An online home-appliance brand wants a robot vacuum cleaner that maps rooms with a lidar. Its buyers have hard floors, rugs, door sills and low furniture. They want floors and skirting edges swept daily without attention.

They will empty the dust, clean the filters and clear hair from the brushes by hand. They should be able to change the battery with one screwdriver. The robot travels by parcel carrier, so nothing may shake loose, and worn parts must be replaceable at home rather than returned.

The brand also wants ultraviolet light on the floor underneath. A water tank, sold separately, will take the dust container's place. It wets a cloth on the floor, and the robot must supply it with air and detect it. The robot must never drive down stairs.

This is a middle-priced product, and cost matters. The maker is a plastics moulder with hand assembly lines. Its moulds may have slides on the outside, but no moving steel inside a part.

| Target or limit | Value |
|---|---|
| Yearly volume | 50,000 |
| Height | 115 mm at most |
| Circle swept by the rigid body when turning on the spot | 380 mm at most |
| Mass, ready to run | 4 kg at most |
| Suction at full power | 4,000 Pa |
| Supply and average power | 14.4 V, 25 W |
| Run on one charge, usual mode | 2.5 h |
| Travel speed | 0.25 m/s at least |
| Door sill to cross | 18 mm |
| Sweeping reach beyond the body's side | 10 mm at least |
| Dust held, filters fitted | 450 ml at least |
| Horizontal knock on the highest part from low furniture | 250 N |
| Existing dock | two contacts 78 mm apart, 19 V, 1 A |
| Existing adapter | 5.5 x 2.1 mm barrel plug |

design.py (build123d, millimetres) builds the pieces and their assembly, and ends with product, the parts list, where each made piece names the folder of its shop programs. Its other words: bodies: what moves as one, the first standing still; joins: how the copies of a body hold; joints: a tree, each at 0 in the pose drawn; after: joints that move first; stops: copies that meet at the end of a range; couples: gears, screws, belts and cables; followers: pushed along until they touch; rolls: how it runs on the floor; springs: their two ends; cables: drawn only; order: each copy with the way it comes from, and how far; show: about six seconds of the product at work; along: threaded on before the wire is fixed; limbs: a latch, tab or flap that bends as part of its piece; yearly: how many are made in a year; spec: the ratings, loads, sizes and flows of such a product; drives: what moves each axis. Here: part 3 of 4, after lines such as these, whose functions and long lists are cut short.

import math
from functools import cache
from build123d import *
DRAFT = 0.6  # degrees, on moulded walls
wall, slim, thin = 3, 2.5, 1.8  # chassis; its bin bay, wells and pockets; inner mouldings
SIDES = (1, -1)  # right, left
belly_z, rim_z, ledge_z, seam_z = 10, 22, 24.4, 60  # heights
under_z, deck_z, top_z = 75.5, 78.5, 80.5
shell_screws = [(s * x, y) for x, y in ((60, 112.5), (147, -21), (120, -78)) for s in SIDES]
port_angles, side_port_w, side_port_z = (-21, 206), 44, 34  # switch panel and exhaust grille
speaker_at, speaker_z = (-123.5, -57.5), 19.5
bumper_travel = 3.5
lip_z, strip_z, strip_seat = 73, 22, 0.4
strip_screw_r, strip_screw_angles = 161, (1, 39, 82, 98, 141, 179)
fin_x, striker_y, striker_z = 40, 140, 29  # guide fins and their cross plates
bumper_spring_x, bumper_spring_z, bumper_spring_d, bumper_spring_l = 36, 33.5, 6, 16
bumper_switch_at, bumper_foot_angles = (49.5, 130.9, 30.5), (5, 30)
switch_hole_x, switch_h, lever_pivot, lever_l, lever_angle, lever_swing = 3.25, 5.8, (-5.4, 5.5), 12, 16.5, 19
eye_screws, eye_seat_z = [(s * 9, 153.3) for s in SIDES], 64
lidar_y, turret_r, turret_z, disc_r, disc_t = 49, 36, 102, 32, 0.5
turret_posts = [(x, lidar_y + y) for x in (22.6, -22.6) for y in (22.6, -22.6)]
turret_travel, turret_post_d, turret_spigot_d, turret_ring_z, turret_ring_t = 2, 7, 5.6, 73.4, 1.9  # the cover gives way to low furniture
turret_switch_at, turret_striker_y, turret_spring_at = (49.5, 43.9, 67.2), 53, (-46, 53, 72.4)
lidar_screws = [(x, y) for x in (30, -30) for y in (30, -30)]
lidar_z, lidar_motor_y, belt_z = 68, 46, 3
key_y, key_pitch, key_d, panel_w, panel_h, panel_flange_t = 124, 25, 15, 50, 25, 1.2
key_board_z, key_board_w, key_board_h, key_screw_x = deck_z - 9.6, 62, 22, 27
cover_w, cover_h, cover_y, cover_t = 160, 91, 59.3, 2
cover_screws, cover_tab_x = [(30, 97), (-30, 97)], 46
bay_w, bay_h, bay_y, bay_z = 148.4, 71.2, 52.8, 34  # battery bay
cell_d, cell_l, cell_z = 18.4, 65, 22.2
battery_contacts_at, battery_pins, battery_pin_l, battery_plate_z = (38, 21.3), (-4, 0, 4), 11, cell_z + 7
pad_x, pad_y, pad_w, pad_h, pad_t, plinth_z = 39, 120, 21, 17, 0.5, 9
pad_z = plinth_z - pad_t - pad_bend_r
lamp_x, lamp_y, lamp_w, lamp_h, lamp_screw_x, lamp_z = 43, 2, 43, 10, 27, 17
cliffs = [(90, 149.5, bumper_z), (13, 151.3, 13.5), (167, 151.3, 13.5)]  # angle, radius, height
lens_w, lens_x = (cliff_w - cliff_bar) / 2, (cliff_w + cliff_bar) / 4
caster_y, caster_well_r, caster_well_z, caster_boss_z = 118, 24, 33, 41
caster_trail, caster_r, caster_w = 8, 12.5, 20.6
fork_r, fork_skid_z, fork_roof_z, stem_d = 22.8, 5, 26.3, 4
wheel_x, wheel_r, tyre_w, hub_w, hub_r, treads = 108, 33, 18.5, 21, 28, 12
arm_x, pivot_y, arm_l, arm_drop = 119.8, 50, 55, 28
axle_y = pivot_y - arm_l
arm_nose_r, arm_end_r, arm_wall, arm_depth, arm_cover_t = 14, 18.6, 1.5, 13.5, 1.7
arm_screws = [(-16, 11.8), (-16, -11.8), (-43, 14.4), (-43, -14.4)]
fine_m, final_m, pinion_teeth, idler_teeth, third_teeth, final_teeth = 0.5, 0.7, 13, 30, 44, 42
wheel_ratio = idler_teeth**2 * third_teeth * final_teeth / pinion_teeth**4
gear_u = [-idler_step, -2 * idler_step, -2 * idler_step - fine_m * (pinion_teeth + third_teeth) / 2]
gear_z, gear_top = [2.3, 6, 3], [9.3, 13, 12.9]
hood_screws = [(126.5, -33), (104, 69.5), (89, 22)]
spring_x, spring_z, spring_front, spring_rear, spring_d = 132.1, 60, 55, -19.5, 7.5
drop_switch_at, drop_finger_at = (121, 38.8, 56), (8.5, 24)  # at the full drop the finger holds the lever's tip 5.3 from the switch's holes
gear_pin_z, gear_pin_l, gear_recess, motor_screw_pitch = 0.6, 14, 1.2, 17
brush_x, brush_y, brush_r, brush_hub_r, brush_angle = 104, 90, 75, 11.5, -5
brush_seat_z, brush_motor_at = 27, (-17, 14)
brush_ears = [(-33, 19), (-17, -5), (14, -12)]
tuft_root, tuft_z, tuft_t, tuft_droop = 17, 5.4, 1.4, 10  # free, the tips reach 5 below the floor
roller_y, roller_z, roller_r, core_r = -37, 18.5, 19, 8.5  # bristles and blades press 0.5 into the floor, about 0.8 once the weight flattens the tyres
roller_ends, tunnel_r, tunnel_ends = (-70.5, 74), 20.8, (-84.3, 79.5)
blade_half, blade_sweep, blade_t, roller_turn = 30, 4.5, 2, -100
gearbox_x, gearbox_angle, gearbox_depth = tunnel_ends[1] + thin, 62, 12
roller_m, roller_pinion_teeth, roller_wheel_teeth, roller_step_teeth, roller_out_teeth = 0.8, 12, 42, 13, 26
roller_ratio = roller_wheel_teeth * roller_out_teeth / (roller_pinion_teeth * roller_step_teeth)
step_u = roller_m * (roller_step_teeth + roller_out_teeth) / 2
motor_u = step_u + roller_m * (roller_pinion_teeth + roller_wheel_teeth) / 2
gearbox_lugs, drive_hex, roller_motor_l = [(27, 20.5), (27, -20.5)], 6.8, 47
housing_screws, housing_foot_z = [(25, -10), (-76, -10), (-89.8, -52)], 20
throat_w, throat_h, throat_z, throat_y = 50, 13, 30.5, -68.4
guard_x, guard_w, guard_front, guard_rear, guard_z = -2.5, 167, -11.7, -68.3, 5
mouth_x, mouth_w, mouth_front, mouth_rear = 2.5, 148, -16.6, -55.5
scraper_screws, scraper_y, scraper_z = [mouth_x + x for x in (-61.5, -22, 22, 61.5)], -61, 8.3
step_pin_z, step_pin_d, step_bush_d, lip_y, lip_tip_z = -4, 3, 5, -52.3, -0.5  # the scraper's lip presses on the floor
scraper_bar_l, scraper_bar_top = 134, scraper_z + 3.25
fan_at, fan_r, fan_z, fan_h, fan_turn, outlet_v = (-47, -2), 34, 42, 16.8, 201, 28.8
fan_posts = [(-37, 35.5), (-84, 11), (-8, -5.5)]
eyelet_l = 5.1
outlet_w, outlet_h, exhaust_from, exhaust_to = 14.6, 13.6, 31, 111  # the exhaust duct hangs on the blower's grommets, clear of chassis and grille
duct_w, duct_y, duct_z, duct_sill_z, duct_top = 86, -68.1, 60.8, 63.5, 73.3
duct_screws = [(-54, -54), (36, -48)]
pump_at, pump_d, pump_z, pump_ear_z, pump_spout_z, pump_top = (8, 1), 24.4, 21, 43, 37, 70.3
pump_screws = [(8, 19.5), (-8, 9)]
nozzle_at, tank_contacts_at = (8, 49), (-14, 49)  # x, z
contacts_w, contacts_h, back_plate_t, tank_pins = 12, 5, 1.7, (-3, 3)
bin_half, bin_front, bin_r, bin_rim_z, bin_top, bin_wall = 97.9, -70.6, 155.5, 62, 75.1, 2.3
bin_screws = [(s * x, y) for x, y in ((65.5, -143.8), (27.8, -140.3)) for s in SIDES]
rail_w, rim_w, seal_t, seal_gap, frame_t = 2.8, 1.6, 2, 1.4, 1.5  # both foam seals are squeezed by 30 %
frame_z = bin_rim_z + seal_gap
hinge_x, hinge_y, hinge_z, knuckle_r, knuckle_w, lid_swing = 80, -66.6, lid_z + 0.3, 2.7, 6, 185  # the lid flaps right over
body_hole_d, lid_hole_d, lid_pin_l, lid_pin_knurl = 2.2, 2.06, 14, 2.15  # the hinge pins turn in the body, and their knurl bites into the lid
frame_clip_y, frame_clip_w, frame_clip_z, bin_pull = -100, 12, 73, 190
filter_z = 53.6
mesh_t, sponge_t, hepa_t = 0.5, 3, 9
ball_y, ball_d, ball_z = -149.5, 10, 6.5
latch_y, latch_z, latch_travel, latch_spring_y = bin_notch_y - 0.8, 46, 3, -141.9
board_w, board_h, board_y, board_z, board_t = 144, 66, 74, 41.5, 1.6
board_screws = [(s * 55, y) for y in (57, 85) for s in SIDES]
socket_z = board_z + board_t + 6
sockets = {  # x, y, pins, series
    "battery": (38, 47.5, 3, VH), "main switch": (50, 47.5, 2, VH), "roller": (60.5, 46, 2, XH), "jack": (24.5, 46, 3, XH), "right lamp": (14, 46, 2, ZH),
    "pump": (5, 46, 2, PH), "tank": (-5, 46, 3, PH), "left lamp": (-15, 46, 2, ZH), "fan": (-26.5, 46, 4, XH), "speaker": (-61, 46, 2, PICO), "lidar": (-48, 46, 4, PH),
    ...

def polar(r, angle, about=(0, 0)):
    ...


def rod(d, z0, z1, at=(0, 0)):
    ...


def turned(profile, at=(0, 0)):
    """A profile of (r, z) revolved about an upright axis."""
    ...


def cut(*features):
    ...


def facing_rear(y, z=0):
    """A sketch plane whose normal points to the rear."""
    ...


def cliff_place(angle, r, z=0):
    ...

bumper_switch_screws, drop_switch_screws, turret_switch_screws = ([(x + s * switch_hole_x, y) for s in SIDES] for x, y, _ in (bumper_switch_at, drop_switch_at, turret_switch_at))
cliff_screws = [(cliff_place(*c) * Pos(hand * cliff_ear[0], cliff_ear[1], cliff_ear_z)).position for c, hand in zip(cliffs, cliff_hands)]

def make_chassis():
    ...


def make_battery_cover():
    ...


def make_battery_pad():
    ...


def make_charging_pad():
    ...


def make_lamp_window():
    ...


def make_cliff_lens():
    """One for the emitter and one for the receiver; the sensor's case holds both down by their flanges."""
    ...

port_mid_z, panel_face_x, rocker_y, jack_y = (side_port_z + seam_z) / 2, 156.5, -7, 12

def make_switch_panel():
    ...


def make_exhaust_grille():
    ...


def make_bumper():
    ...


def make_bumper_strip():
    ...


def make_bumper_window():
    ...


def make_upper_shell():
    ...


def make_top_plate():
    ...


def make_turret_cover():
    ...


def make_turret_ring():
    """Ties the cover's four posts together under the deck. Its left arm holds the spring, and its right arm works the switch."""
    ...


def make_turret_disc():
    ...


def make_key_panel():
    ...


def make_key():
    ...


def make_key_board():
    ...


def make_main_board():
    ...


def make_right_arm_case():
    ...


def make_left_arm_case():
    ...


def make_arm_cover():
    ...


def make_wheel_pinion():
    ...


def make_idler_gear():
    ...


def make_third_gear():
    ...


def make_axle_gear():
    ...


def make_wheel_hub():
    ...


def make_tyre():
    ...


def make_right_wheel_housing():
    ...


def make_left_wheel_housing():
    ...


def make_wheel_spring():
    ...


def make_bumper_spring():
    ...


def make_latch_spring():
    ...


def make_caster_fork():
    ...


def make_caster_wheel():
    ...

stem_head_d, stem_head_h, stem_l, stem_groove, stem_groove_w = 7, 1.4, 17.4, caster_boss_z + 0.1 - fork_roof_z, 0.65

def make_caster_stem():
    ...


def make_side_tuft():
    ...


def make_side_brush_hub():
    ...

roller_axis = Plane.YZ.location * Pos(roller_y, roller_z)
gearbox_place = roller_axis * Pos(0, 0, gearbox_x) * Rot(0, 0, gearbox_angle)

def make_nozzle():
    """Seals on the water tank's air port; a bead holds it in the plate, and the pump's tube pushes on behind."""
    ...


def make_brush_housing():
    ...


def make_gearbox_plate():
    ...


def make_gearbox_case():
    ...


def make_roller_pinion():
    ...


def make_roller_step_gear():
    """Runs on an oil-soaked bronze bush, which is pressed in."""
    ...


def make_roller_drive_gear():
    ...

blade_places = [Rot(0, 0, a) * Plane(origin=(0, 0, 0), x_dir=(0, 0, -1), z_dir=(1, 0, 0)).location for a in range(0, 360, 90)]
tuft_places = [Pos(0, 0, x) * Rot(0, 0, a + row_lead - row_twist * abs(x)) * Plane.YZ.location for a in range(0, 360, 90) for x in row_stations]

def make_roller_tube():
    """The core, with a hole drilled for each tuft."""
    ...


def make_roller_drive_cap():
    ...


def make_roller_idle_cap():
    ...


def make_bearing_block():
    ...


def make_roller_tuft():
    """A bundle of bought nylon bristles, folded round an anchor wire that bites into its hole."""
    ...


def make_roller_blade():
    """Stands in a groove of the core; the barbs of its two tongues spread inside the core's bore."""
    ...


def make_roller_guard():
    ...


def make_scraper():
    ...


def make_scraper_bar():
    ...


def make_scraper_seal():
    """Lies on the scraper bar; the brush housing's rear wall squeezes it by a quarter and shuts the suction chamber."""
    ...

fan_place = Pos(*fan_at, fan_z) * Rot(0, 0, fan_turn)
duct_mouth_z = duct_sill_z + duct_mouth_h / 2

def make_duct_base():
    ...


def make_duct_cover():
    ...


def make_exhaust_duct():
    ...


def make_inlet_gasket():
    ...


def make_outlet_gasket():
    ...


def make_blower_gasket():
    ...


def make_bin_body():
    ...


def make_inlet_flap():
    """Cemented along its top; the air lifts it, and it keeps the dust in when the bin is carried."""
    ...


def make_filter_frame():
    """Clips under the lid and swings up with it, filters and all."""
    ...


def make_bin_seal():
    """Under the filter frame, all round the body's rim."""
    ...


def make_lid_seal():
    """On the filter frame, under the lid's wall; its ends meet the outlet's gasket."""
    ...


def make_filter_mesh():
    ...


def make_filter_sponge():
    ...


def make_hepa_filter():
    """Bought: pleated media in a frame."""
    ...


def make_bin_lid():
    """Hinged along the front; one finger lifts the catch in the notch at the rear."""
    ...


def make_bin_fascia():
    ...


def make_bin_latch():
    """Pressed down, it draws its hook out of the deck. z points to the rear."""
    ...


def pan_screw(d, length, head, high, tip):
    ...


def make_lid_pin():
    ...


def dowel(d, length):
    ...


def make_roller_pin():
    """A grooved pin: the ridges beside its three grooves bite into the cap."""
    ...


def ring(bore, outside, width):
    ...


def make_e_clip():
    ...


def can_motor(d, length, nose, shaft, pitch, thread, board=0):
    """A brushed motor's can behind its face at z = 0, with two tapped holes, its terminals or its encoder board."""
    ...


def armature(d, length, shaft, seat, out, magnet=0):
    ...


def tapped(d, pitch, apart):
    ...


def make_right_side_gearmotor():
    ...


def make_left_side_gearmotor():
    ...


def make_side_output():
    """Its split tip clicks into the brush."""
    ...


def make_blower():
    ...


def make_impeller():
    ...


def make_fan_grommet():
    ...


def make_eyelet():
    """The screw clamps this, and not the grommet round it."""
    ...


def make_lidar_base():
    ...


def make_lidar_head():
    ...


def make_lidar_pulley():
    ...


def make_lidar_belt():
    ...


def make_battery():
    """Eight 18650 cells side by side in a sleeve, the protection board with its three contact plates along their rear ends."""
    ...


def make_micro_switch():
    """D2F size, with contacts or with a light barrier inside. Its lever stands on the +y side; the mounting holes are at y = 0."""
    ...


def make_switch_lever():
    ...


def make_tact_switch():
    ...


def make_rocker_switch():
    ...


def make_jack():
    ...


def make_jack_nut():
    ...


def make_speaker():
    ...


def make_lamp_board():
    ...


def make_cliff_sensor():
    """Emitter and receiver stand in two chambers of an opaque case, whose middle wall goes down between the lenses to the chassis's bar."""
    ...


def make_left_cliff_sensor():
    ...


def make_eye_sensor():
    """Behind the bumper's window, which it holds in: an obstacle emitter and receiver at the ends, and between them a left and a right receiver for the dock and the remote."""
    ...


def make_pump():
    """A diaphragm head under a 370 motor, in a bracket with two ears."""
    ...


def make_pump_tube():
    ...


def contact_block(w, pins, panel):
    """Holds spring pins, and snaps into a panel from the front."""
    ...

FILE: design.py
def make_tank_contacts():
    return contact_block(contacts_w, tank_pins, back_plate_t)


def make_battery_contacts():
    return contact_block(contacts_w + 4, battery_pins, wall)


def make_ball_cup():
    with BuildPart() as cup:
        add(turned([(0, rim_z - ball_z), (6.5, rim_z - ball_z), (6.5, 9.5), (7.5, 9.5), (7.5, -0.5), (6, -2.2), (0, -2.2)]))
        Sphere(ball_d / 2 + 0.04, mode=Mode.SUBTRACT)
        cut(rod(2.5, rim_z - ball_z, rim_z - ball_z - 5.5))
    return cup.part


# ---------------------------------------------------------------- places

def upward(x, y, z):
    """A screw that goes in from below."""
    return Pos(x, y, z) * Rot(180, 0, 0)


def along_y(x, y, z):
    return Plane((x, y, z), x_dir=(1, 0, 0), z_dir=(0, 1, 0)).location


def outboard(s, x, y, z):
    return Plane((s * x, y, z), x_dir=(0, 1, 0), z_dir=(s, 0, 0)).location


arms = [outboard(s, arm_x, pivot_y, wheel_r) for s in SIDES]
wheels = [outboard(s, wheel_x, axle_y, wheel_r) for s in SIDES]
brushes = [Pos(s * brush_x, brush_y) * Rot(0, 0, 90 + s * (brush_angle - 90)) for s in SIDES]
ports = [Rot(0, 0, a) for a in port_angles]

panel_face = ports[0] * Plane.YZ.location * Pos(0, port_mid_z, panel_face_x)
bumper_switches, drop_switches = ([Pos(s * x, y, z + switch_h / 2) * Rot(0, 90 - 90 * s * tip, 0) * Pos(0, 0, -switch_h / 2) for s in SIDES] for (x, y, z), tip in ((bumper_switch_at, -1), (drop_switch_at, 1)))
keys = [(s * key_pitch / 2, key_y) for s in SIDES]
lidar = Pos(0, lidar_y, lidar_z)
roller_place = roller_axis * Rot(0, 0, roller_turn)
turret_switch = Pos(*turret_switch_at) * Pos(0, 0, switch_h) * Rot(0, 180, 0)
idle_end = roller_axis * Pos(0, 0, roller_ends[0])
flap_place = Pos(0, bin_front - bin_wall, belly_z) * Rot(-DRAFT, 0, 0) * facing_rear(0, throat_z + 2.5 - belly_z).location

if __name__ == "__main__":
    long_screw, short_screw, small_screw = pan_screw(2.9, 9.5, 5.5, 2.4, 2.3), pan_screw(2.9, 8, 5.5, 2.4, 2.3), pan_screw(2.2, 6.5, 4.2, 1.8, 1.8)
    gearbox_screw, motor_screw, switch_screw = pan_screw(2.9, 11, 5.5, 2.4, 2.3), pan_screw(3, 5, 5.6, 2.4, 0.36), pan_screw(2, 10, 3.8, 1.66, 1.6)
    inner_688, outer_688 = ring(8, 10.5, 5), ring(10.9, 16, 5)
    arm_cover, pinion, idler, third, axle_gear, hub, tyre = make_arm_cover(), make_wheel_pinion(), make_idler_gear(), make_third_gear(), make_axle_gear(), make_wheel_hub(), make_tyre()
    wheel_motor, wheel_rotor, gear_pin = can_motor(24.4, 30.8, 6.15, 2, motor_screw_pitch, 3, board=1), armature(24.4, 30.8, 2, 2, 6, 13), dowel(2, gear_pin_l)
    switch, brush_hub, tuft, side_output, grommet = make_micro_switch(), make_side_brush_hub(), make_side_tuft(), make_side_output(), make_fan_grommet()
    lens, cliff_sensor, lamp_window, lamp_board, pad = make_cliff_lens(), make_cliff_sensor(), make_lamp_window(), make_lamp_board(), make_charging_pad()
    roller_tuft, blade, lever, eyelet, light_spring = make_roller_tuft(), make_roller_blade(), make_switch_lever(), make_eyelet(), make_bumper_spring()
    assembly = Compound(children=[
        make_chassis(),  # Chassis-1
        make_upper_shell(),  # Upper shell-1
        Pos(0, 0, deck_z) * make_top_plate(),  # Top plate-1
        *[upward(*p, seam_z - wall) * long_screw for p in shell_screws],  # Shell screw
        make_bumper(),  # Bumper-1
        make_bumper_strip(),  # Bumper strip-1
        *[upward(*polar(strip_screw_r, a), strip_z + strip_seat) * small_screw for a in strip_screw_angles],  # Strip screw
        make_bumper_window(),  # Bumper window-1
        make_eye_sensor(),  # Infrared sensor-1
        *[upward(*p, eye_seat_z - 1.2) * small_screw for p in eye_screws],  # Infrared sensor screw
        *[along_y(s * bumper_spring_x, striker_y - bumper_spring_l, bumper_spring_z) * light_spring for s in SIDES],  # Bumper spring
        *[at * switch for at in bumper_switches],  # Bumper switch
        *[at * lever for at in bumper_switches],  # Bumper switch lever
        *[Pos(s * x, y, bumper_switch_at[2] + switch_h) * switch_screw for s in SIDES for x, y in bumper_switch_screws],  # Bumper switch screw
        Pos(0, lidar_y) * make_turret_cover(),  # Turret cover-1
        Pos(0, lidar_y, turret_z - disc_t) * make_turret_disc(),  # Turret disc-1
        make_turret_ring(),  # Turret ring-1
        *[upward(*p, turret_ring_z) * long_screw for p in turret_posts],  # Turret screw
        along_y(*turret_spring_at) * light_spring,  # Turret spring-1
        turret_switch * switch,  # Turret switch-1
        turret_switch * lever,  # Turret switch lever-1
        *[upward(*p, turret_switch_at[2]) * switch_screw for p in turret_switch_screws],  # Turret switch screw
        lidar * make_lidar_base(),  # Lidar base-1
        lidar * make_lidar_head(),  # Lidar head-1
        lidar * Pos(0, lidar_motor_y) * make_lidar_pulley(),  # Lidar pulley-1
        lidar * make_lidar_belt(),  # Lidar belt-1
        *[lidar * upward(*p, -2) * long_screw for p in lidar_screws],  # Lidar screw
        Pos(0, key_y, deck_z) * make_key_panel(),  # Key panel-1
        *[Pos(*p, deck_z) * make_key() for p in keys],  # Key
        Pos(0, key_y, key_board_z) * make_key_board(),  # Key board-1
        *[Pos(*p, key_board_z + board_t) * make_tact_switch() for p in keys],  # Key switch
        *[Pos(*p, key_board_z + board_t + 2) * dowel(3.5, 3) for p in keys],  # Key switch plunger
        *[upward(s * key_screw_x, key_y, key_board_z) * small_screw for s in SIDES],  # Key board screw
        Pos(0, board_y, board_z) * make_main_board(),  # Main board-1
        *[Pos(*p, board_z + board_t) * short_screw for p in board_screws],  # Board screw
        Pos(0, bay_y + 2.5, cell_z) * make_battery(),  # Battery-1
        Pos(0, bay_y + 2.5, bay_z - 4) * make_battery_pad(),  # Battery pad-1
        upward(*battery_contacts_at, bay_z) * make_battery_contacts(),  # Battery contacts-1
        *[Pos(*battery_contacts_at, battery_plate_z) * Pos(u, 0) * dowel(2, battery_pin_l) for u in battery_pins],  # Battery contact pin
        make_battery_cover(),  # Battery cover-1
        *[upward(*p, belly_z + 0.8) * long_screw for p in cover_screws],  # Cover screw
        *[Pos(s * pad_x, pad_y, pad_z) * pad for s in SIDES],  # Charging pad
        *[Pos(s * lamp_x, lamp_y, belly_z) * lamp_window for s in SIDES],  # Lamp window
        *[Pos(s * lamp_x, lamp_y, lamp_z) * Rot(0, 0, 90 + 90 * s) * lamp_board for s in SIDES],  # UV lamp
        *[Pos(s * lamp_x + e * lamp_screw_x, lamp_y, lamp_z + 1.2) * small_screw for s in SIDES for e in SIDES],  # Lamp screw
        *[cliff_place(*c) * Pos(s * lens_x, 0) * lens for c in cliffs for s in SIDES],  # Cliff lens
        *[cliff_place(*c) * cliff_sensor for c in cliffs[:2]],  # Cliff sensor
        cliff_place(*cliffs[2]) * make_left_cliff_sensor(),  # Left cliff sensor-1
        *[Pos(p) * Pos(0, 0, 1.2) * small_screw for p in cliff_screws],  # Cliff screw
        Pos(*speaker_at, speaker_z) * make_speaker(),  # Speaker-1
        ports[0] * make_switch_panel(),  # Switch panel-1
        panel_face * Pos(rocker_y, 0) * make_rocker_switch(),  # Main switch-1
        panel_face * Pos(jack_y, 0) * make_jack(),  # Charging socket-1
        panel_face * Pos(jack_y, 0, -6) * Rot(0, 0, 30) * make_jack_nut(),  # Socket nut-1
        ports[1] * make_exhaust_grille(),  # Exhaust grille-1
        Pos(0, caster_y) * make_caster_fork(),  # Caster fork-1
        outboard(1, 0, caster_y - caster_trail, caster_r) * make_caster_wheel(),  # Caster wheel-1
        outboard(1, -14, caster_y - caster_trail, caster_r) * dowel(3, 28),  # Caster pin-1
        Pos(0, caster_y, fork_roof_z) * make_caster_stem(),  # Caster stem-1
        Pos(0, caster_y, fork_roof_z + stem_groove) * make_e_clip(),  # Caster clip-1
        arms[0] * make_right_arm_case(),  # Right arm case-1
        arms[1] * make_left_arm_case(),  # Left arm case-1
        *[at * arm_cover for at in arms],  # Arm cover
        *[at * Pos(*p, arm_depth + arm_cover_t - 0.75) * small_screw for at in arms for p in arm_screws],  # Arm screw
        *[at * Rot(0, 0, 90 - 90 * s) * wheel_motor for at, s in zip(arms, SIDES)],  # Wheel motor
        *[at * wheel_rotor for at in arms],  # Wheel rotor
        *[at * Pos(0, s * motor_screw_pitch / 2, arm_wall) * motor_screw for at in arms for s in SIDES],  # Wheel motor screw
        *[at * Pos(0, 0, 2) * pinion for at in arms],  # Wheel pinion
        *[at * Pos(u, 0, gear_pin_z) * gear_pin for at in arms for u in gear_u],  # Gear pin
        *[at * Pos(gear_u[k], 0, gear_z[k]) * idler for at in arms for k in (0, 1)],  # Idler gear
        *[at * Pos(gear_u[2], 0, gear_z[2]) * third for at in arms],  # Third gear
        *[at * Pos(-arm_l, 0) * axle_gear for at in arms],  # Axle gear
        *[at * Pos(-arm_l, 0, -3.7) * inner_688 for at in arms],  # Bearing inner ring
        *[at * Pos(-arm_l, 0, -3.7) * outer_688 for at in arms],  # Bearing outer ring
        *[at * hub for at in wheels],  # Wheel hub
        *[at * tyre for at in wheels],  # Tyre
        *[at * upward(0, 0, -4) * long_screw for at in wheels],  # Wheel screw
        make_right_wheel_housing(),  # Right wheel housing-1
        make_left_wheel_housing(),  # Left wheel housing-1
        *[Pos(s * x, y, wheel_r + 2) * long_screw for s in SIDES for x, y in hood_screws],  # Wheel housing screw
        *[along_y(s * spring_x, spring_rear, spring_z) * make_wheel_spring() for s in SIDES],  # Wheel spring
        *[at * switch for at in drop_switches],  # Drop switch
        *[at * lever for at in drop_switches],  # Drop switch lever
        *[Pos(s * x, y, drop_switch_at[2] + switch_h) * switch_screw for s in SIDES for x, y in drop_switch_screws],  # Drop switch screw
        Pos(brush_x, brush_y, brush_seat_z) * make_right_side_gearmotor(),  # Right side gearmotor-1
        Pos(-brush_x, brush_y, brush_seat_z) * make_left_side_gearmotor(),  # Left side gearmotor-1
        brushes[0] * Pos(0, 0, brush_seat_z) * side_output,  # Right side shaft-1
        brushes[1] * Pos(0, 0, brush_seat_z) * side_output,  # Left side shaft-1
        *[Pos(s * (brush_x + x), brush_y + y, brush_seat_z + 2) * long_screw for s in SIDES for x, y in brush_ears],  # Gearmotor screw
        *[at * brush_hub for at in brushes],  # Side brush hub
        *[at * Rot(0, 0, a) * Pos(tuft_root, 0) * tuft for at in brushes for a in (0, 120, 240)],  # Side brush tuft
        make_brush_housing(),  # Brush housing-1
        *[Pos(*p, housing_foot_z + 2) * long_screw for p in housing_screws],  # Brush housing screw
        gearbox_place * make_gearbox_plate(),  # Gearbox plate-1
        gearbox_place * make_gearbox_case(),  # Gearbox case-1
        *[gearbox_place * Pos(*p, 4.5) * gearbox_screw for p in gearbox_lugs],  # Gearbox screw
        gearbox_place * Pos(motor_u, 0) * can_motor(27.7, roller_motor_l, 10, 2.3, 16, 2.5),  # Roller motor-1
        gearbox_place * Pos(motor_u, 0) * armature(27.7, roller_motor_l, 2.3, 6.3, 10.2),  # Roller rotor-1
        *[gearbox_place * Pos(motor_u, s * 8, 1.5) * pan_screw(2.5, 5, 5, 2.1, 0.3) for s in SIDES],  # Roller motor screw
        gearbox_place * Pos(motor_u, 0, 6.3) * make_roller_pinion(),  # Roller pinion-1
        gearbox_place * Pos(step_u, 0, step_pin_z) * dowel(step_pin_d, gearbox_depth - step_pin_z),  # Step gear pin-1
        gearbox_place * Pos(step_u, 0, 1.9) * make_roller_step_gear(),  # Roller step gear-1
        gearbox_place * Pos(step_u, 0, 2) * ring(step_pin_d + 0.03, step_bush_d, 8),  # Step gear bush-1
        gearbox_place * make_roller_drive_gear(),  # Roller drive gear-1
        gearbox_place * Pos(0, 0, -3.7) * inner_688,  # Bearing inner ring-3
        gearbox_place * Pos(0, 0, -3.7) * outer_688,  # Bearing outer ring-3
        roller_place * make_roller_tube(),  # Roller tube-1
        gearbox_place * upward(0, 0, roller_ends[1] - gearbox_x) * make_roller_drive_cap(),  # Roller drive cap-1
        idle_end * make_roller_idle_cap(),  # Roller idle cap-1
        idle_end * Pos(0, 0, -6) * make_roller_pin(),  # Roller pin-1
        idle_end * Pos(0, 0, -5) * ring(3, 4.3, 3),  # Idle bearing inner ring-1
        idle_end * Pos(0, 0, -5) * ring(4.6, 7, 3),  # Idle bearing outer ring-1
        idle_end * upward(0, 0, -0.5) * make_bearing_block(),  # Bearing block-1
        *[roller_place * at * roller_tuft for at in tuft_places],  # Roller tuft
        *[roller_place * at * blade for at in blade_places],  # Roller blade
        make_roller_guard(),  # Roller guard-1
        make_scraper(),  # Scraper-1
        make_scraper_bar(),  # Scraper bar-1
        Pos(mouth_x, -57.9, scraper_bar_top) * make_scraper_seal(),  # Scraper seal-1
        *[upward(x, scraper_y, guard_z + thin) * small_screw for x in scraper_screws],  # Scraper screw
        fan_place * make_blower(),  # Blower-1
        fan_place * make_impeller(),  # Impeller-1
        *[Pos(*p, fan_z - 2) * grommet for p in fan_posts],  # Blower grommet
        *[Pos(*p, fan_z - 2) * eyelet for p in fan_posts],  # Blower eyelet
        *[Pos(*p, fan_z - 2 + eyelet_l) * gearbox_screw for p in fan_posts],  # Blower screw
        fan_place * Plane.YZ.location * Pos(outlet_v, fan_h / 2, exhaust_from) * make_exhaust_duct(),  # Exhaust duct-1
        Pos(*fan_at, fan_z + fan_h) * make_blower_gasket(),  # Blower gasket-1
        make_duct_base(),  # Duct base-1
        make_duct_cover(),  # Duct cover-1
        *[Pos(*p, duct_z + thin) * long_screw for p in duct_screws],  # Duct screw
        facing_rear(throat_y, throat_z).location * make_inlet_gasket(),  # Inlet gasket-1
        facing_rear(duct_y, duct_mouth_z).location * make_outlet_gasket(),  # Outlet gasket-1
        make_pump(),  # Pump-1
        *[Pos(*p, pump_ear_z + 2) * long_screw for p in pump_screws],  # Pump screw
        facing_rear(throat_y).location * Pos(*nozzle_at) * make_nozzle(),  # Nozzle-1
        facing_rear(throat_y).location * Pos(*tank_contacts_at) * make_tank_contacts(),  # Tank contacts-1
        *[facing_rear(throat_y).location * Pos(*tank_contacts_at) * Pos(u, 0, -5) * dowel(2, 6.5) for u in tank_pins],  # Tank contact pin
        make_pump_tube(),  # Pump tube-1
        make_bin_body(),  # Bin body-1
        flap_place * make_inlet_flap(),  # Inlet flap-1
        make_filter_frame(),  # Filter frame-1
        Pos(0, 0, frame_z - seal_t) * make_bin_seal(),  # Bin seal-1
        Pos(0, 0, frame_z + frame_t) * make_lid_seal(),  # Lid seal-1
        Pos(0, 0, filter_z) * make_filter_mesh(),  # Filter mesh-1
        Pos(0, 0, filter_z + mesh_t) * make_filter_sponge(),  # Filter sponge-1
        Pos(0, 0, filter_z + mesh_t + sponge_t) * make_hepa_filter(),  # HEPA filter-1
        make_bin_lid(),  # Bin lid-1
        *[outboard(s, hinge_x + knuckle_w - lid_pin_l, hinge_y, hinge_z) * make_lid_pin() for s in SIDES],  # Lid pin
        make_bin_fascia(),  # Bin fascia-1
        *[upward(*p, rim_z) * small_screw for p in bin_screws],  # Fascia screw
        facing_rear(latch_y, latch_z).location * make_bin_latch(),  # Bin latch-1
        Pos(0, latch_spring_y, rim_z + 2) * make_latch_spring(),  # Latch spring-1
        Pos(0, ball_y, ball_z) * make_ball_cup(),  # Ball cup-1
        Pos(0, ball_y, rim_z + 2) * pan_screw(2.5, 6, 5, 2.1, 0.3),  # Ball cup screw-1
        Pos(0, ball_y, ball_z) * Sphere(ball_d / 2),  # Bin ball-1
    ])


# ---------------------------------------------------------------- product

def named(piece, *numbers):
    return [f"{piece}-{k}" for k in numbers]


def first(*pieces):
    return [f"{piece}-1" for piece in pieces]


def every(piece, count):
    return named(piece, *range(1, count + 1))


def made(material, finish, *pieces, **more):
    return {p: {"folder": p.lower().replace(" ", "_"), "material": material, "finish": finish, **more} for p in pieces}


def unit(name, *parts, **more):
    """A bought unit; each part is (piece, material, finish, grams)."""
    return {piece: {"bought": name, "material": material, "finish": finish, "grams": grams, **(more if k == 0 else {})} for k, (piece, material, finish, grams) in enumerate(parts)}


def standard(name, *pieces, **more):
    return {p: {"bought": name, **more} for p in pieces}


def put(copies, way=None, travel=60, **more):
    return {"put": [copies] if isinstance(copies, str) else copies, **({"from": list(way), "travel": travel} if way else {}), **more}


def hinge(name, on, at, axis, **more):
    return {"name": name, "type": "hinge", "on": on, "moves": name, "at": list(at), "axis": list(axis), **more}


def slide(name, on, at, axis, travel, **more):
    return {"name": name, "type": "slide", "on": on, "moves": name, "at": list(at), "axis": list(axis), "range": travel, **more}


def mesh(follows, drive, ratio, follower, driver):
    return {"follows": follows, "drive": drive, "ratio": -ratio, "between": [follower, driver]}


RIGHT, LEFT, FRONT, REAR, UP, DOWN = (1, 0, 0), (-1, 0, 0), (0, 1, 0), (0, -1, 0), (0, 0, 1), (0, 0, -1)
BLACK, GLOSS, ORANGE, GREY, WHITE, STEEL = "#262627 plastic", "#0c0d0e plastic", "#f4641a plastic", "#6b7078 plastic", "#e9e6dc plastic", "zinc steel"
MICRO_SWITCH = "micro switch D2F-01L, 30 V 0.1 A, with hinge lever"  # trips with its lever's tip 6.8 +- 1.5 from the holes
LEVER_SENSOR = "optical lever switch 5 V, trips at 0.8 +- 0.3 mm of its 3.5 mm stroke"
CLIFF_SENSOR = "infrared cliff sensor module 3.3 V, pulsed, in a black two-chamber case"
HANDS = [(1, 1, "right", "Right"), (2, -1, "left", "Left")]  # copy number, side, names

pieces = {
    **made("ABS", BLACK, "Switch panel", "Exhaust grille", "Wheel hub", "Brush housing"),
    **made("PA6-GF30", BLACK, "Right wheel housing", "Left wheel housing", "Right arm case", "Left arm case", "Arm cover", "Gearbox plate", "Gearbox case"),
    **made("PC-ABS", BLACK, "Chassis", "Bumper strip"),
    **made("PC-ABS", GLOSS, "Upper shell", "Bumper", "Turret cover"),
    **made("ABS", GLOSS, "Key panel", "Roller tube", "Roller drive cap", "Roller idle cap"),
    **made("PC-ABS", "#303032 plastic", "Battery cover"),
    **made("ABS", ORANGE, "Roller guard", "Scraper bar", "Filter frame", "Bin lid"),
    **made("ABS", GREY, "Duct base", "Duct cover", "Exhaust duct"),
    **made("PC", "#2c2f31 plastic", "Top plate"),
    **made("PC", "#131718 plastic", "Key", "Bumper window", "Cliff lens"),  # dark, clear to infrared
    **made("PC", "clear", "Bin body"),
    **made("PC", "#35190f plastic", "Bin fascia"),  # smoked
    **made("acrylic", "clear", "Lamp window"),  # a grade that passes ultraviolet
    **made("acetal (POM)", WHITE, "Wheel pinion", "Idler gear", "Axle gear", "Roller pinion", "Roller drive gear"),
    **made("acetal (POM)", BLACK, "Caster wheel", "Bearing block", "Turret ring"),
    **made("acetal (POM)", ORANGE, "Bin latch"),
    **made("PA6", "#d9cfae plastic", "Third gear", "Roller step gear"),
    **made("PA6", GLOSS, "Caster fork"),
    **made("PA6", "#333335 plastic", "Side brush hub"),
    **made("TPE", "#2e2e2f plastic", "Tyre"),
    **made("rubber", "black rubber", "Roller blade", "Inlet flap"),
    **made("rubber", ORANGE, "Scraper"),
    **made("silicone", GREY, "Nozzle"),
    **made("foam", "#3a3a3a plastic", "Inlet gasket", "Outlet gasket", "Blower gasket", "Battery pad", "Filter sponge", "Bin seal", "Lid seal", "Scraper seal"),
    **made("fabric", "#99918c plastic", "Filter mesh"),
    **made("aluminium 5052-H32", "#858887 anodised aluminium", "Turret disc"),
    **made("brass C260", "nickel", "Charging pad", set=True),
    **made("cold-heading steel C10C", STEEL, "Caster stem"),
    **made("spring steel", "steel", "Wheel spring", "Bumper spring", "Latch spring"),
    **made("spring steel", "steel", "Turret spring", folder="bumper_spring"),
    **made("FR4", "green", "Main board", "Key board"),
    **standard("TAPPING 2.9x9.5", "Shell screw", "Turret screw", "Lidar screw", "Cover screw", "Wheel screw", "Wheel housing screw", "Gearmotor screw", "Brush housing screw", "Pump screw", "Duct screw", finish="blackened steel"),
    **standard("TAPPING 2.9x8", "Board screw"),
    **standard("TAPPING 2.9x11", "Gearbox screw", "Blower screw"),
    **standard("TAPPING 2.2x6.5", "Strip screw", "Key board screw", "Arm screw", "Scraper screw", "Fascia screw", "Lamp screw", "Cliff screw", "Infrared sensor screw", finish="blackened steel"),
    **standard("TAPPING 2x10", "Bumper switch screw", "Drop switch screw", "Turret switch screw"),
    **standard("ISO7045 M3x5", "Wheel motor screw"),  # the machine screws come with a locking patch
    **standard("ISO7045 M2.5x5", "Roller motor screw"),
    **standard("ISO7045 M2.5x6", "Ball cup screw"),
    **standard("ISO2338 2x14", "Gear pin"),
    **standard("ISO2338 3x16", "Step gear pin"),
    **standard("ISO2338 3x28", "Caster pin"),
    **standard("DIN6799 3.2", "Caster clip"),
    **standard("BEARING 688", "Bearing inner ring", "Bearing outer ring"),
    **standard("BEARING 683", "Idle bearing inner ring", "Idle bearing outer ring"),
    **standard("SWITCH rocker", "Main switch"),
    **standard("JACK 5.5x2.1", "Charging socket"),
    **standard("ISO4035 M8x1", "Socket nut"),
    **unit("hinge pin 2 x 14, knurled at one end", ("Lid pin", "stainless steel 304", "steel", 0.35)),
    **unit("brushed DC motor 370, 12 V 3 W, 5000 rpm, with D shaft and Hall encoder", ("Wheel motor", "steel", STEEL, 42), ("Wheel rotor", "steel", "copper", 18), threads=tapped(3, 0.5, motor_screw_pitch)),
    **unit("brushed DC motor 395, 14.4 V 9 W, 9000 rpm, with D shaft", ("Roller motor", "steel", STEEL, 70), ("Roller rotor", "steel", "copper", 35), threads=tapped(2.5, 0.45, 16)),
    **unit("right side brush gear motor 12 V 1 W, 50:1, 160 rpm", ("Right side gearmotor", "ABS", GREY, 52), ("Right side shaft", "acetal (POM)", WHITE, 3)),
    **unit("left side brush gear motor 12 V 1 W, 50:1, 160 rpm", ("Left side gearmotor", "ABS", GREY, 52), ("Left side shaft", "acetal (POM)", "#e8c65a plastic", 3)),
    **unit("brushless fan motor 14.4 V 36 W, 28000 rpm, 4000 Pa, with blower scroll and driver", ("Blower", "PBT-GF30", BLACK, 105), ("Impeller", "PBT-GF30", WHITE, 30)),  # 10 W at 18000 rpm in the usual mode
    **unit("360 degree laser lidar module 5 V 2 W with motor and belt", ("Lidar base", "PC", BLACK, 105), ("Lidar head", "PC", GLOSS, 72), ("Lidar pulley", "acetal (POM)", WHITE, 0.6), ("Lidar belt", "rubber", "black rubber", 1)),
    **unit("Li-ion battery pack 14.4 V 5200 mAh, 4S2P 18650, with protection board and thermistor", ("Battery", "steel", "#2b6fd0 plastic", 400)),
    **unit(LEVER_SENSOR, ("Bumper switch", "PBT-GF30", BLACK, 0.7), ("Bumper switch lever", "stainless spring steel 301", "steel", 0.15)),
    **unit(LEVER_SENSOR, ("Turret switch", "PBT-GF30", BLACK, 0.7), ("Turret switch lever", "stainless spring steel 301", "steel", 0.15)),
    **unit(MICRO_SWITCH, ("Drop switch", "PBT-GF30", BLACK, 0.7), ("Drop switch lever", "stainless spring steel 301", "steel", 0.15)),
    **unit("tactile switch 6 x 6 x 5, 1.6 N", ("Key switch", "PA6", BLACK, 0.2), ("Key switch plunger", "PA6", BLACK, 0.1)),
    **unit("micro diaphragm air pump 370, 12 V 2 W, with bracket", ("Pump", "steel", STEEL, 62)),
    **unit("silicone tube 3 x 5", ("Pump tube", "silicone", "#d5d8d6 plastic", 0.9), tube=5),
    **unit("spring contact block, 2 pins at 6 mm", ("Tank contacts", "PA6", BLACK, 0.4), ("Tank contact pin", "brass C360", "gold", 0.2)),
    **unit("spring contact block, 3 pins at 4 mm, 12 A", ("Battery contacts", "PA6", BLACK, 0.6), ("Battery contact pin", "brass C360", "gold", 0.3)),  # drawn as the pack presses them in
    **unit("speaker 25 mm 8 ohm 1 W", ("Speaker", "steel", STEEL, 9)),
    **unit("ultraviolet LED module 5 V 0.3 W", ("UV lamp", "FR4", "#d8d8dc plastic", 3)),
    **unit(CLIFF_SENSOR, ("Cliff sensor", "ABS", BLACK, 3)),
    **unit(CLIFF_SENSOR + ", left hand", ("Left cliff sensor", "ABS", BLACK, 3)),
    **unit("infrared module 3.3 V with obstacle sensor and two 38 kHz receivers", ("Infrared sensor", "FR4", BLACK, 3)),
    **unit("pleated HEPA filter with foam edge", ("HEPA filter", "paper", "#f2f0ea plastic", 22)),
    **unit("rubber grommet 6 x 2", ("Blower grommet", "rubber", "black rubber", 0.2)),
    **unit("flanged eyelet 4 x 5", ("Blower eyelet", "brass C260", "brass", 0.3)),
    **unit("grooved pin ISO 8745 3 x 14", ("Roller pin", "steel", "steel", 0.8)),
    **unit("nylon bristle tuft", ("Side brush tuft", "PA6", ORANGE, 0.4)),
    **unit("nylon bristle bundle with anchor wire", ("Roller tuft", "PA6", "#ff7a14 plastic", 0.05)),
    **unit("oil-soaked sintered bronze bush 3 x 5 x 8", ("Step gear bush", "sintered bronze", "brass", 0.7)),
    **unit("ball transfer unit 10 mm", ("Ball cup", "steel", "chrome", 9), ("Bin ball", "steel", "steel", 4), threads=[{"male": False, "d": 2.5, "pitch": 0.45, "from": [0, 0, rim_z - ball_z], "to": [0, 0, rim_z - ball_z - 5.5]}]),
}

roller_tufts = every("Roller tuft", len(tuft_places))
bodies = {
    "frame": ["Chassis-1"],
    "bumper": [*first("Bumper", "Bumper strip", "Bumper window", "Infrared sensor"), *every("Strip screw", 6), *every("Infrared sensor screw", 2)],
    "turret": [*first("Turret cover", "Turret disc", "Turret ring"), *every("Turret screw", 4)],
    "turret lever": ["Turret switch lever-1"],
    "caster swivel": first("Caster fork", "Caster pin", "Caster stem", "Caster clip"),
    "caster wheel": ["Caster wheel-1"],
    "roller": [*first("Roller tube", "Roller drive cap", "Roller idle cap", "Roller pin", "Idle bearing inner ring", "Roller drive gear"), "Bearing inner ring-3", *roller_tufts, *every("Roller blade", 4)],
    "roller step gear": first("Roller step gear", "Step gear bush"),
    "roller rotor": first("Roller rotor", "Roller pinion"),
    "fan": ["Impeller-1"],
    "lidar": ["Lidar head-1"],
    "lidar pulley": ["Lidar pulley-1"],
    "bin": [*first("Bin body", "Inlet flap", "Bin fascia", "Latch spring", "Ball cup", "Ball cup screw"), *every("Fascia screw", 4)],
    "bin lid": [*first("Bin lid", "Filter frame", "Bin seal", "Lid seal", "Filter mesh", "Filter sponge", "HEPA filter"), *every("Lid pin", 2)],
    "bin latch": ["Bin latch-1"],
    "bin ball": ["Bin ball-1"],
}
step_at, rotor_at = (tuple((gearbox_place * Pos(u, 0, 5)).position) for u in (step_u, motor_u))
joints = [
    # A knock on a flank yaws the bumper about its far fin's stop, and the near switch trips before that end meets the chassis; the joint has the straight travel only
    slide("bumper", "frame", (0, striker_y, 45), REAR, [0, bumper_travel]),
    slide("turret", "frame", (0, lidar_y, deck_z - 1.5), REAR, [0, turret_travel]),
    hinge("turret lever", "frame", (turret_switch * Pos(*lever_pivot, switch_h / 2)).position, -Plane(turret_switch).z_dir, range=[0, lever_swing], holds_by=first("Turret switch", "Turret switch lever")),
    hinge("caster swivel", "frame", (0, caster_y, caster_well_z + 4), UP),
    hinge("caster wheel", "caster swivel", (0, caster_y - caster_trail, caster_r), RIGHT),
    hinge("roller", "frame", (0, roller_y, roller_z), RIGHT),
    hinge("roller step gear", "frame", step_at, RIGHT),
    hinge("roller rotor", "frame", rotor_at, RIGHT),
    hinge("fan", "frame", (*fan_at, fan_z), UP),
    hinge("lidar", "frame", (0, lidar_y, lidar_z + 4), UP),
    hinge("lidar pulley", "frame", (0, lidar_y + lidar_motor_y, lidar_z), UP),
    slide("bin", "frame", (0, -100, seam_z), REAR, [0, bin_pull], comes_out=True, after={"bin latch": latch_travel}),
    hinge("bin lid", "bin", (0, hinge_y, hinge_z), LEFT, range=[0, lid_swing], after={"bin latch": latch_travel, "bin": bin_pull, "lid catch": 5}),
    slide("bin latch", "bin", (0, ball_y, latch_z + 10), DOWN, [0, latch_travel]),
    hinge("bin ball", "bin", (0, ball_y, ball_z), RIGHT),  # the ball rolls any way
]
couples = [
    mesh("roller step gear", "roller", roller_out_teeth / roller_step_teeth, "Roller step gear-1", "Roller drive gear-1"),
    mesh("roller rotor", "roller step gear", roller_wheel_teeth / roller_pinion_teeth, "Roller pinion-1", "Roller step gear-1"),
    {"follows": "lidar pulley", "drive": "lidar", "between": ["Lidar pulley-1", "Lidar head-1"], "belt": "Lidar belt-1"},
]
# Ratings at the joint: wheel motor 5 mN m rated and 15 peak through 58:1 at 0.7; roller motor 9.5 and 35 mN m through 7:1 at 0.85.
drives = [
    {"joint": "roller", "by": first("Roller motor", "Roller rotor"), "rated": 0.055, "peak": 0.2, "speed": round(9000 * 6 / roller_ratio)},
    {"joint": "fan", "by": first("Blower", "Impeller"), "rated": 0.009, "peak": 0.012, "speed": 28000 * 6},
    {"joint": "lidar", "by": first("Lidar base", "Lidar pulley"), "rated": 0.004, "peak": 0.01, "speed": 300 * 6},
]

stops = [
    {"joint": "bumper", "at": 0, "between": first("Bumper", "Chassis")},
    {"joint": "bumper", "at": bumper_travel, "between": first("Bumper", "Chassis")},
    {"joint": "turret", "at": 0, "between": first("Turret cover", "Upper shell")},
    {"joint": "turret", "at": turret_travel, "between": first("Turret cover", "Upper shell")},
    {"joint": "bin lid", "at": 0, "between": first("Bin seal", "Bin body")},
    {"joint": "bin lid", "at": lid_swing, "between": first("Bin lid", "Bin body")},
    {"joint": "bin latch", "at": 0, "between": first("Bin latch", "Bin fascia")},
    {"joint": "bin latch", "at": latch_travel, "between": first("Bin latch", "Bin fascia")},
]
springs = [{"copy": "Latch spring-1", "from": ["bin", [0, latch_spring_y, rim_z + 2]], "to": ["bin latch", [0, latch_spring_y, latch_z]]},
           {"copy": "Turret spring-1", "from": ["frame", list(turret_spring_at)], "to": ["turret", list(Vector(turret_spring_at) + (0, bumper_spring_l, 0))]}]
joins = [
    *[[a + "-1", b + "-1", "glue"] for a, b in [
        ("Top plate", "Upper shell"), ("Turret disc", "Turret cover"), ("Battery pad", "Chassis"), ("Roller drive cap", "Roller tube"), ("Roller idle cap", "Roller tube"),
        ("Inlet gasket", "Brush housing"), ("Outlet gasket", "Duct base"), ("Blower gasket", "Blower"), ("Speaker", "Chassis"),
        ("Inlet flap", "Bin body"), ("Bin seal", "Filter frame"), ("Lid seal", "Filter frame"), ("Filter mesh", "Filter frame"), ("Scraper seal", "Scraper bar")]],
    # pinions sit on flats, the 688 bearings on crush ribs, tube and nozzle on barbs; a head, wall or shoulder keeps the others in
    *[[a + "-1", b + "-1", "press"] for a, b in [
        ("Caster stem", "Caster fork"), ("Roller pinion", "Roller rotor"), ("Roller pin", "Roller idle cap"), ("Idle bearing inner ring", "Roller pin"), ("Idle bearing outer ring", "Bearing block"),
        ("Step gear pin", "Gearbox plate"), ("Step gear bush", "Roller step gear"), ("Exhaust duct", "Blower"), ("Nozzle", "Brush housing"), ("Pump tube", "Pump"), ("Pump tube", "Nozzle")]],
    ["Bearing outer ring-3", "Gearbox plate-1", "press"], ["Bearing inner ring-3", "Roller drive gear-1", "press"],
    *[[pin, f"{kind} contacts-1", "press"] for kind, pins in (("Battery", battery_pins), ("Tank", tank_pins)) for pin in every(f"{kind} contact pin", len(pins))],  # as sold
    ["Duct cover-1", "Duct base-1", "weld"],  # ultrasonic
    *[[a + "-1", b + "-1", "snap"] for a, b in [
        ("Roller guard", "Chassis"), ("Bin lid", "Filter frame"), ("Caster pin", "Caster fork"), ("Main switch", "Switch panel"), ("Tank contacts", "Brush housing"), ("Battery contacts", "Chassis")]],
    *[[tuft, "Roller tube-1", "press"] for tuft in roller_tufts],
    *[[blade, "Roller tube-1", "snap"] for blade in every("Roller blade", 4)],
    *[[pin, "Bin lid-1", "press"] for pin in every("Lid pin", 2)],
]
modules, followers = [], [{"joint": "turret lever", "between": first("Turret switch lever", "Turret ring"), "toward": -1}]
for n, s, side, Side in HANDS:
    arm, wheel, brush, key, case, housing = f"{side} arm", f"{side} wheel", f"{side} brush", f"{side} key", f"{Side} arm case-1", f"{Side} wheel housing-1"
    pins, tufts = (named(piece, 3 * n - 2, 3 * n - 1, 3 * n) for piece in ("Gear pin", "Side brush tuft"))
    cover_screw_set, motor_screw_set = named("Arm screw", *range(4 * n - 3, 4 * n + 1)), named("Wheel motor screw", 2 * n - 1, 2 * n)
    train = [(f"{side} rotor", f"Wheel pinion-{n}", 0), (f"{side} first gear", f"Idler gear-{2 * n - 1}", gear_u[0]), (f"{side} second gear", f"Idler gear-{2 * n}", gear_u[1]),
             (f"{side} third gear", f"Third gear-{n}", gear_u[2]), (wheel, f"Axle gear-{n}", -arm_l)]
    bodies[arm] = [case, f"Arm cover-{n}", f"Wheel motor-{n}", f"Bearing outer ring-{n}", *pins, *cover_screw_set, *motor_screw_set]
    bodies |= {body: [gear] for body, gear, _ in train}
    bodies[f"{side} rotor"] += [f"Wheel rotor-{n}"]
    bodies[wheel] += [f"Wheel hub-{n}", f"Tyre-{n}", f"Wheel screw-{n}", f"Bearing inner ring-{n}"]
    bodies[brush] = [f"Side brush hub-{n}", f"{Side} side shaft-1", *tufts]
    bodies[key] = [f"Key-{n}", f"Key switch plunger-{n}"]
    joints += [hinge(arm, "frame", (s * (arm_x + 7), pivot_y, wheel_r), RIGHT, range=[0, arm_drop], lifted=True)]
    joints += [hinge(body, arm, (s * (arm_x + 7), pivot_y + u, wheel_r), RIGHT) for body, _, u in train]
    joints += [hinge(brush, "frame", (s * brush_x, brush_y, brush_seat_z), UP), slide(key, "frame", (s * key_pitch / 2, key_y, deck_z), DOWN, [0, 0.3], holds_by=[f"Key switch-{n}", f"Key switch plunger-{n}"])]
    for kind, at, striker in (("Bumper", bumper_switches[n - 1], "Bumper-1"), ("Drop", drop_switches[n - 1], case)):
        name, body, lever_copy = f"{side} {kind.lower()} lever", f"{kind} switch-{n}", f"{kind} switch lever-{n}"
        bodies[name] = [lever_copy]
        joints += [hinge(name, "frame", (at * Pos(*lever_pivot, switch_h / 2)).position, -Plane(at).z_dir, range=[0, lever_swing], holds_by=[body, lever_copy])]
        followers += [{"joint": name, "between": [lever_copy, striker], "toward": -1}]
    couples += [mesh(a[0], b[0], count / pinion_teeth, a[1], b[1]) for a, b, count in zip(train, train[1:], (idler_teeth, idler_teeth, third_teeth, final_teeth))][::-1]
    drives += [{"joint": wheel, "by": [f"Wheel motor-{n}", f"Wheel rotor-{n}"], "rated": 0.2, "peak": 0.6, "speed": round(5000 * 6 / wheel_ratio)},
               {"joint": brush, "by": [f"{Side} side gearmotor-1", f"{Side} side shaft-1"], "rated": 0.04, "peak": 0.1, "speed": 160 * 6}]
    stops += [{"joint": arm, "at": 0, "between": [case, housing]}, {"joint": arm, "at": arm_drop, "between": [case, housing]}]
    springs += [{"copy": f"Wheel spring-{n}", "from": ["frame", [s * spring_x, spring_rear, spring_z]], "to": [arm, [s * spring_x, spring_front, spring_z]]},
                {"copy": f"Bumper spring-{n}", "from": ["frame", [s * bumper_spring_x, striker_y - bumper_spring_l, bumper_spring_z]], "to": ["bumper", [s * bumper_spring_x, striker_y, bumper_spring_z]]}]
    joins += [[f"Bearing outer ring-{n}", case, "press"], [f"Bearing inner ring-{n}", f"Axle gear-{n}", "press"], [f"Wheel pinion-{n}", f"Wheel rotor-{n}", "press"],
              [f"Tyre-{n}", f"Wheel hub-{n}", "overmould"], *[[f"Side brush hub-{n}", tuft, "overmould"] for tuft in tufts], [f"Side brush hub-{n}", f"{Side} side shaft-1", "snap"],
              [f"Charging pad-{n}", "Chassis-1", "stake"], [f"Key switch-{n}", "Key board-1", "solder"], *[[pin, case, "press"] for pin in pins]]
    out, inward = (s, 0, 0), (-s, 0, 0)
    modules += [
        {"group": f"{side} tyred wheel", "steps": [put(f"Wheel hub-{n}"), put(f"Tyre-{n}", out, 25)]},
        {"group": f"{side} module", "steps": [
            put(case), put([f"Bearing outer ring-{n}", f"Bearing inner ring-{n}"], out, 25), put([f"Wheel motor-{n}", f"Wheel rotor-{n}"], inward, 25), put(motor_screw_set, out, 20), put(train[0][1], out, 20), put(pins, out, 20),
            put(f"Axle gear-{n}", out, 35), put(train[1][1], out, 20), put(train[2][1], out, 20), put(train[3][1], out, 20), put(f"Arm cover-{n}", out, 20), put(cover_screw_set, out, 15),
            put(f"@{side} tyred wheel", inward, 30), put(f"Wheel screw-{n}", inward, 20)]},
        {"group": f"{side} side brush", "steps": [put(tufts), put(f"Side brush hub-{n}", UP, 20)]},
    ]

order = [
    *modules,
    {"group": "switch panel", "steps": [put("Switch panel-1"), put("Charging socket-1", (*polar(1, port_angles[0]), 0), 25), put("Socket nut-1", (*polar(-1, port_angles[0]), 0), 15)]},
    {"group": "caster roller", "steps": [put("Caster wheel-1"), put("Caster pin-1", RIGHT, 30)]},
    {"group": "caster", "steps": [put("Caster fork-1"), put("Caster stem-1", DOWN, 45), put("@caster roller", DOWN, 30)]},
    {"group": "step gear", "steps": [put("Roller step gear-1"), put("Step gear bush-1", RIGHT, 12)]},
    {"group": "gearbox", "steps": [
        put("Gearbox plate-1"), put(["Bearing outer ring-3", "Bearing inner ring-3"], RIGHT, 15), put(first("Roller motor", "Roller rotor"), LEFT, 20), put(every("Roller motor screw", 2), RIGHT, 15), put("Step gear pin-1", RIGHT, 20),
        put("Roller drive gear-1", RIGHT, 25), put("@step gear", RIGHT, 20), put("Roller pinion-1", RIGHT, 15), put("Gearbox case-1", RIGHT, 20)]},
    {"group": "roller unit", "steps": [put("Brush housing-1"), put("@gearbox", RIGHT, 60), put(every("Gearbox screw", 2), RIGHT, 25), put(first("Inlet gasket", "Nozzle"), REAR, 12)]},
    {"group": "roller", "steps": [
        put("Roller tube-1"), put("Roller drive cap-1", RIGHT, 15), put("Roller idle cap-1", LEFT, 15),
        *[put(tuft, Plane(roller_place * at).z_dir, 5) for tuft, at in zip(roller_tufts, tuft_places)],
        *[put(blade, Plane(roller_place * at).z_dir, 25) for blade, at in zip(every("Roller blade", 4), blade_places)],
        put("Roller pin-1", LEFT, 20), put(first("Idle bearing inner ring", "Idle bearing outer ring"), LEFT, 15), put("Bearing block-1", LEFT, 15)]},
    {"group": "guard", "steps": [put("Roller guard-1"), put("Scraper-1", UP, 30), put("Scraper bar-1", UP, 30), put(every("Scraper screw", 4), DOWN, 15), put("Scraper seal-1", UP, 15)]},
    {"group": "blower", "steps": [put(first("Blower", "Impeller")), put(every("Blower grommet", 3), DOWN, 10), put(every("Blower eyelet", 3), UP, 10), put("Exhaust duct-1", (*polar(1, fan_turn), 0), 15), put("Blower gasket-1", UP, 10)]},
    {"group": "duct", "steps": [put("Duct base-1"), put("Duct cover-1", UP, 10), put("Outlet gasket-1", REAR, 10)]},
    {"group": "bumper", "steps": [put("Bumper-1"), put("Bumper window-1", path=[[0, -4.5, 0], [0, 0, -55]]), put("Infrared sensor-1", DOWN, 50), put(every("Infrared sensor screw", 2), DOWN, 50)]},
    {"group": "key board", "steps": [put("Key board-1"), *[put([f"Key switch-{n}", f"Key switch plunger-{n}"], UP, 10) for n in (1, 2)]]},
    {"group": "top", "steps": [
        put("Upper shell-1"), put("Key panel-1", UP, 10), put("Top plate-1", UP, 10), put(every("Key", 2), DOWN, 15), put("@key board", DOWN, 20), put(every("Key board screw", 2), DOWN, 15),
        put("Turret cover-1", UP, 15), put("Turret spring-1", DOWN, 15), put("Turret ring-1", DOWN, 20), put(every("Turret screw", 4), DOWN, 15),
        put(first("Turret switch", "Turret switch lever"), DOWN, 15), put(every("Turret switch screw", 2), DOWN, 15),
        put(first("Lidar base", "Lidar head", "Lidar pulley", "Lidar belt"), DOWN, 45), put(every("Lidar screw", 4), DOWN, 15)]},
    {"group": "fascia", "steps": [put("Bin fascia-1"), put(first("Ball cup", "Bin ball"), DOWN, 25), put("Ball cup screw-1", UP, 55), put("Bin latch-1", FRONT, 35), put("Latch spring-1", FRONT, 15)]},
    {"group": "filter", "steps": [
        put("Filter frame-1"), put("Bin seal-1", DOWN, 15), *[put(layer, UP, 25) for layer in first("Lid seal", "Filter mesh", "Filter sponge", "HEPA filter")]]},
    {"group": "bin lid", "steps": [put("Bin lid-1"), put("@filter", DOWN, 25)]},
    {"group": "bin", "steps": [
        put("Bin body-1"), put("Inlet flap-1", path=[[0, -3, 0], [0, 0, 50]]), put("@bin lid", path=[[0, -1, 0], [0, 0, 35]]), put("Lid pin-1", RIGHT, 20), put("Lid pin-2", LEFT, 20),
        put("@fascia", path=[[0, 0, -5], [0, -45, 0]]), put(every("Fascia screw", 4), DOWN, 15)]},
    put("Chassis-1"),
    *[put(copies, UP) for copies in (every("Cliff lens", 6), [*every("Cliff sensor", 2), "Left cliff sensor-1"], every("Cliff screw", 3), every("Lamp window", 2), every("UV lamp", 2), every("Lamp screw", 4), "Speaker-1", "@switch panel", "Exhaust grille-1")],
    put("Main switch-1", (*polar(1, port_angles[0]), 0), 25), put(["Battery contacts-1", *every("Battery contact pin", 3)], DOWN, 35), put(every("Charging pad", 2), DOWN, 15), put("@caster", DOWN, 45), put("Caster clip-1", LEFT, 10),
    *[put(copies, UP, 70) for copies in (
        first("Right side gearmotor", "Right side shaft"), first("Left side gearmotor", "Left side shaft"), every("Gearmotor screw", 6), "@right module", "@left module", first("Right wheel housing", "Left wheel housing"),
        every("Wheel housing screw", 6), ["Drop switch-1", "Drop switch lever-1"], ["Drop switch-2", "Drop switch lever-2"], every("Drop switch screw", 4), every("Wheel spring", 2), "@roller unit", every("Brush housing screw", 3),
        "@blower", every("Blower screw", 3), "Pump-1", every("Pump screw", 2), "Pump tube-1", "@duct", every("Duct screw", 2), "Main board-1", every("Board screw", 4),
        ["Bumper switch-1", "Bumper switch lever-1"], ["Bumper switch-2", "Bumper switch lever-2"], every("Bumper switch screw", 4), "@bumper", every("Bumper spring", 2))],
    put(["Tank contacts-1", *every("Tank contact pin", 2)], REAR, 12), put("Bumper strip-1", DOWN, 30), put(every("Strip screw", 6), DOWN, 30), put("@bin", UP, 80),
    put("@top", UP, 40), put(every("Shell screw", 6), DOWN, 65), put("Turret disc-1", UP, 10),
    put("Battery pad-1", DOWN, 35), put("Battery-1", DOWN, 35),
    put("Battery cover-1", turn={"at": [0, cover_y - cover_h / 2, belly_z], "axis": LEFT, "angle": 15}, path=[[0, 1.8, 0], [0, 0, -20]]), put(every("Cover screw", 2), DOWN, 20),
    put("@roller", path=[[-4.6, 0, 0], [0, 0, -45]]), put("@guard", turn={"at": [0, guard_front, belly_z], "axis": RIGHT, "angle": 15}, path=[[0, -0.7, 0], [0, 0, -25]]),
    put("@right side brush", DOWN, 20), put("@left side brush", DOWN, 20),
]


def wire(d, colour, start, way, end, heading, on="frame"):
    return {"d": d, "finish": f"{colour} plastic", "through": [["frame", list(start), UP], *[["frame", list(p)] for p in way], [on, list(end), list(heading)]]}


def plug(socket, pin):
    """Where a core leaves a socket of the main board."""
    x, y, count, pitch = sockets[socket]
    along = (pin - (count + 1) / 2) * pitch
    return Vector(x, y + along, socket_z) if abs(x) > board_w / 2 - 6 else Vector(x + along, y, socket_z)


def lead(socket, d, colour, *way, end, heading, apart, pins=None, on="frame"):
    """Out and return, side by side from a keyed plug to two terminals; apart is the way from their middle to either."""
    starts = [plug(socket, pin) for pin in pins or (1, sockets[socket][2])]
    path = [(starts[0] + starts[1]) / 2, *map(Vector, way), Vector(end)]
    lefts = [Vector(a.Y - b.Y, b.X - a.X).normalized() * (0.6 * d) for a, b in zip(path, path[2:])]
    offsets = [*lefts, Vector(apart) * math.copysign(1, Vector(apart).dot(lefts[-1]))]
    side = math.copysign(1, (starts[0] - starts[1]).dot(lefts[0]))
    cores = [[p + offset * (side * s) for p, offset in zip(path[1:], offsets)] for s in SIDES]
    return [wire(d, shade, start, core[:-1], core[-1], heading, on) for shade, start, core in zip((colour, "black"), starts, cores)]


# The leads to the lidar, the turret switch and the keys have a loop, so that the shell can be lifted off and unplugged.
# Rails and leads:
#   14.4 V, 9.2 A peak   battery > 12 A spring contacts > "battery" > 10 A slow fuse > "main switch" > all drivers; 18 AWG; the main switch cuts every drive
#   19 V, 1 A            "pads" or "jack" > diode > 2 A fuse and surge diode > BQ24650 charger > battery. The charger starts by itself on a flat pack,
#                        holds 16.8 V and 1 A, and watches the pack's thermistor. A second diode feeds the 5 V converter from the dock.
#   5 V, 1.8 A           step-down converter: ultraviolet lamps and, behind a load switch, navigation module, lidar, audio amplifier and lever switches
#   3.3 V, 0.2 A         regulator: controller, gyroscope, magnetic tape sensor, encoders, infrared sensors, keys
#   wheel motors, 1.2 A peak each   a current-limited DRV8871 bridge each; encoders to timer inputs   "right wheel", "left wheel" (6 cores)
#   roller motor, 2.5 A peak        low-side MOSFET with shunt                                        "roller"
#   side brushes, 0.4 A peak each   a low-side MOSFET with shunt and resettable fuse each             "right brush", "left brush"
#   pump, 0.2 A                     low-side MOSFET; runs once "tank" is bridged                      "pump"
#   blower, 2.5 A peak              its own driver; PWM out, speed in                                 "fan" (4 cores)
#   lidar                           5 V, serial data to the navigation module, motor PWM              "lidar" (4 cores)
#   cliff sensors                   supply, emitter pulse, echo                                       "front cliff", "right cliff", "left cliff" (4 cores)
#   infrared module                 supply, emitter pulse, echo, left and right receiver              "eye" (6 cores)
#   drop, bumper and turret switches, keys: controller inputs, each by the socket of its name
on_panel = lambda y, depth: tuple((panel_face * Pos(y, 0, -depth)).position)
along_panel = lambda half: (*polar(half, port_angles[0] + 90), 0)
brushgear = [tuple((gearbox_place * Pos(motor_u, s * 10.1, -roller_motor_l - 4)).position) for s in SIDES]
cables = [
    *lead("battery", 2, "red", (38, 41, 61), (38, 30, 61), end=(*battery_contacts_at, battery_plate_z + battery_pin_l), heading=DOWN, apart=(battery_pins[-1], 0, 0), pins=(3, 1)),
    *lead("main switch", 2, "red", (54, 40, 61), (66, 10, 67), (73, -20, 68.4), (82, -46, 66), (100, -55, 57), (114, -53, 49), end=on_panel(rocker_y, 17.1), heading=(*polar(1, port_angles[0]), 0), apart=along_panel(3.5)),
    *lead("jack", 1.4, "red", (29, 38, 56.5), (33, 24, 56.5), (44, 6, 63), (60, -20, 68.4), (77, -39, 68), (100, -48, 62), (120, -45, 51), end=on_panel(jack_y, 13), heading=(1, -0.1, 0), apart=along_panel(2)),
    wire(1.4, "red", plug("roller", 1), [(58, 38, 56), (42, 14, 55), (26, -4, 54), (22, -19, 55.5)], brushgear[0], RIGHT),
    wire(1.4, "black", plug("roller", 2), [(61, 38, 54), (45, 14, 50), (30, 5, 47), (23.5, -4, 47)], brushgear[1], RIGHT),
    *lead("fan", 1.4, "yellow", (-27, 40, 55.5), end=(*polar(fan_r, 58, fan_at), 55.5), heading=(-0.2, -1, 0), apart=(1, -0.6, 0), pins=(1, 2)),
    *lead("lidar", 1.4, "white", (-53, 50, 58), (-60, 65, 60), (-60, 86, 62), (-51, 95, 64), (-42, 86, 65), (-46, 70, 66), (-50, 58, 66), (-46, 50.5, 65), end=(-37, lidar_y, lidar_z - 4.5), heading=RIGHT, apart=(0, 1.5, 0), pins=(1, 2)),
    *lead("turret", 1, "white", (56, 96, 57), (54, 80, 58), (46, 68, 57), (41, 55, 59), (41, 40, 65), (43, 31, 68), (48, 32, 70), end=(turret_switch_at[0], turret_switch_at[1] - 5, turret_switch_at[2] + 2.9), heading=FRONT, apart=(5.08, 0, 0)),
    *lead("right lamp", 1, "blue", (17, 38, 56), (23, 18, 47), (27, 5, 34), end=(lamp_x - 15, lamp_y, lamp_z + 5.5), heading=DOWN, apart=(1, 0, 0)),
    *lead("left lamp", 1, "blue", (-14, 38, 56), (-14.5, 24, 46), (-17, 11, 37.5), (-25, 4, 31), end=(15 - lamp_x, lamp_y, lamp_z + 5.5), heading=DOWN, apart=(0, 1, 0)),
    *lead("speaker", 1, "red", (-65, 39, 56), (-82, 24, 54), (-89.5, 0, 51), (-90, -24, 43), (-91, -41, 36), (-102, -51, 35), (-117, -56, 34), end=(*speaker_at, speaker_z + 7), heading=DOWN, apart=(0, 3, 0)),
    *lead("tank", 1, "yellow", (-5.5, 38, 56), (-8, 16, 54), (-8.5, -2, 54), (-11, -24, 51), (-14, -48, 49), end=(tank_contacts_at[0], throat_y + 5, tank_contacts_at[1]), heading=REAR, apart=(tank_pins[-1], 0, 0)),
    wire(1, "black", plug("pump", 2), [(9, 38, 56), (20, 19, 56), (25, 8, 63), (23, 2, 71)], (pump_at[0] + 8.25, pump_at[1], pump_top + 1.8), LEFT),
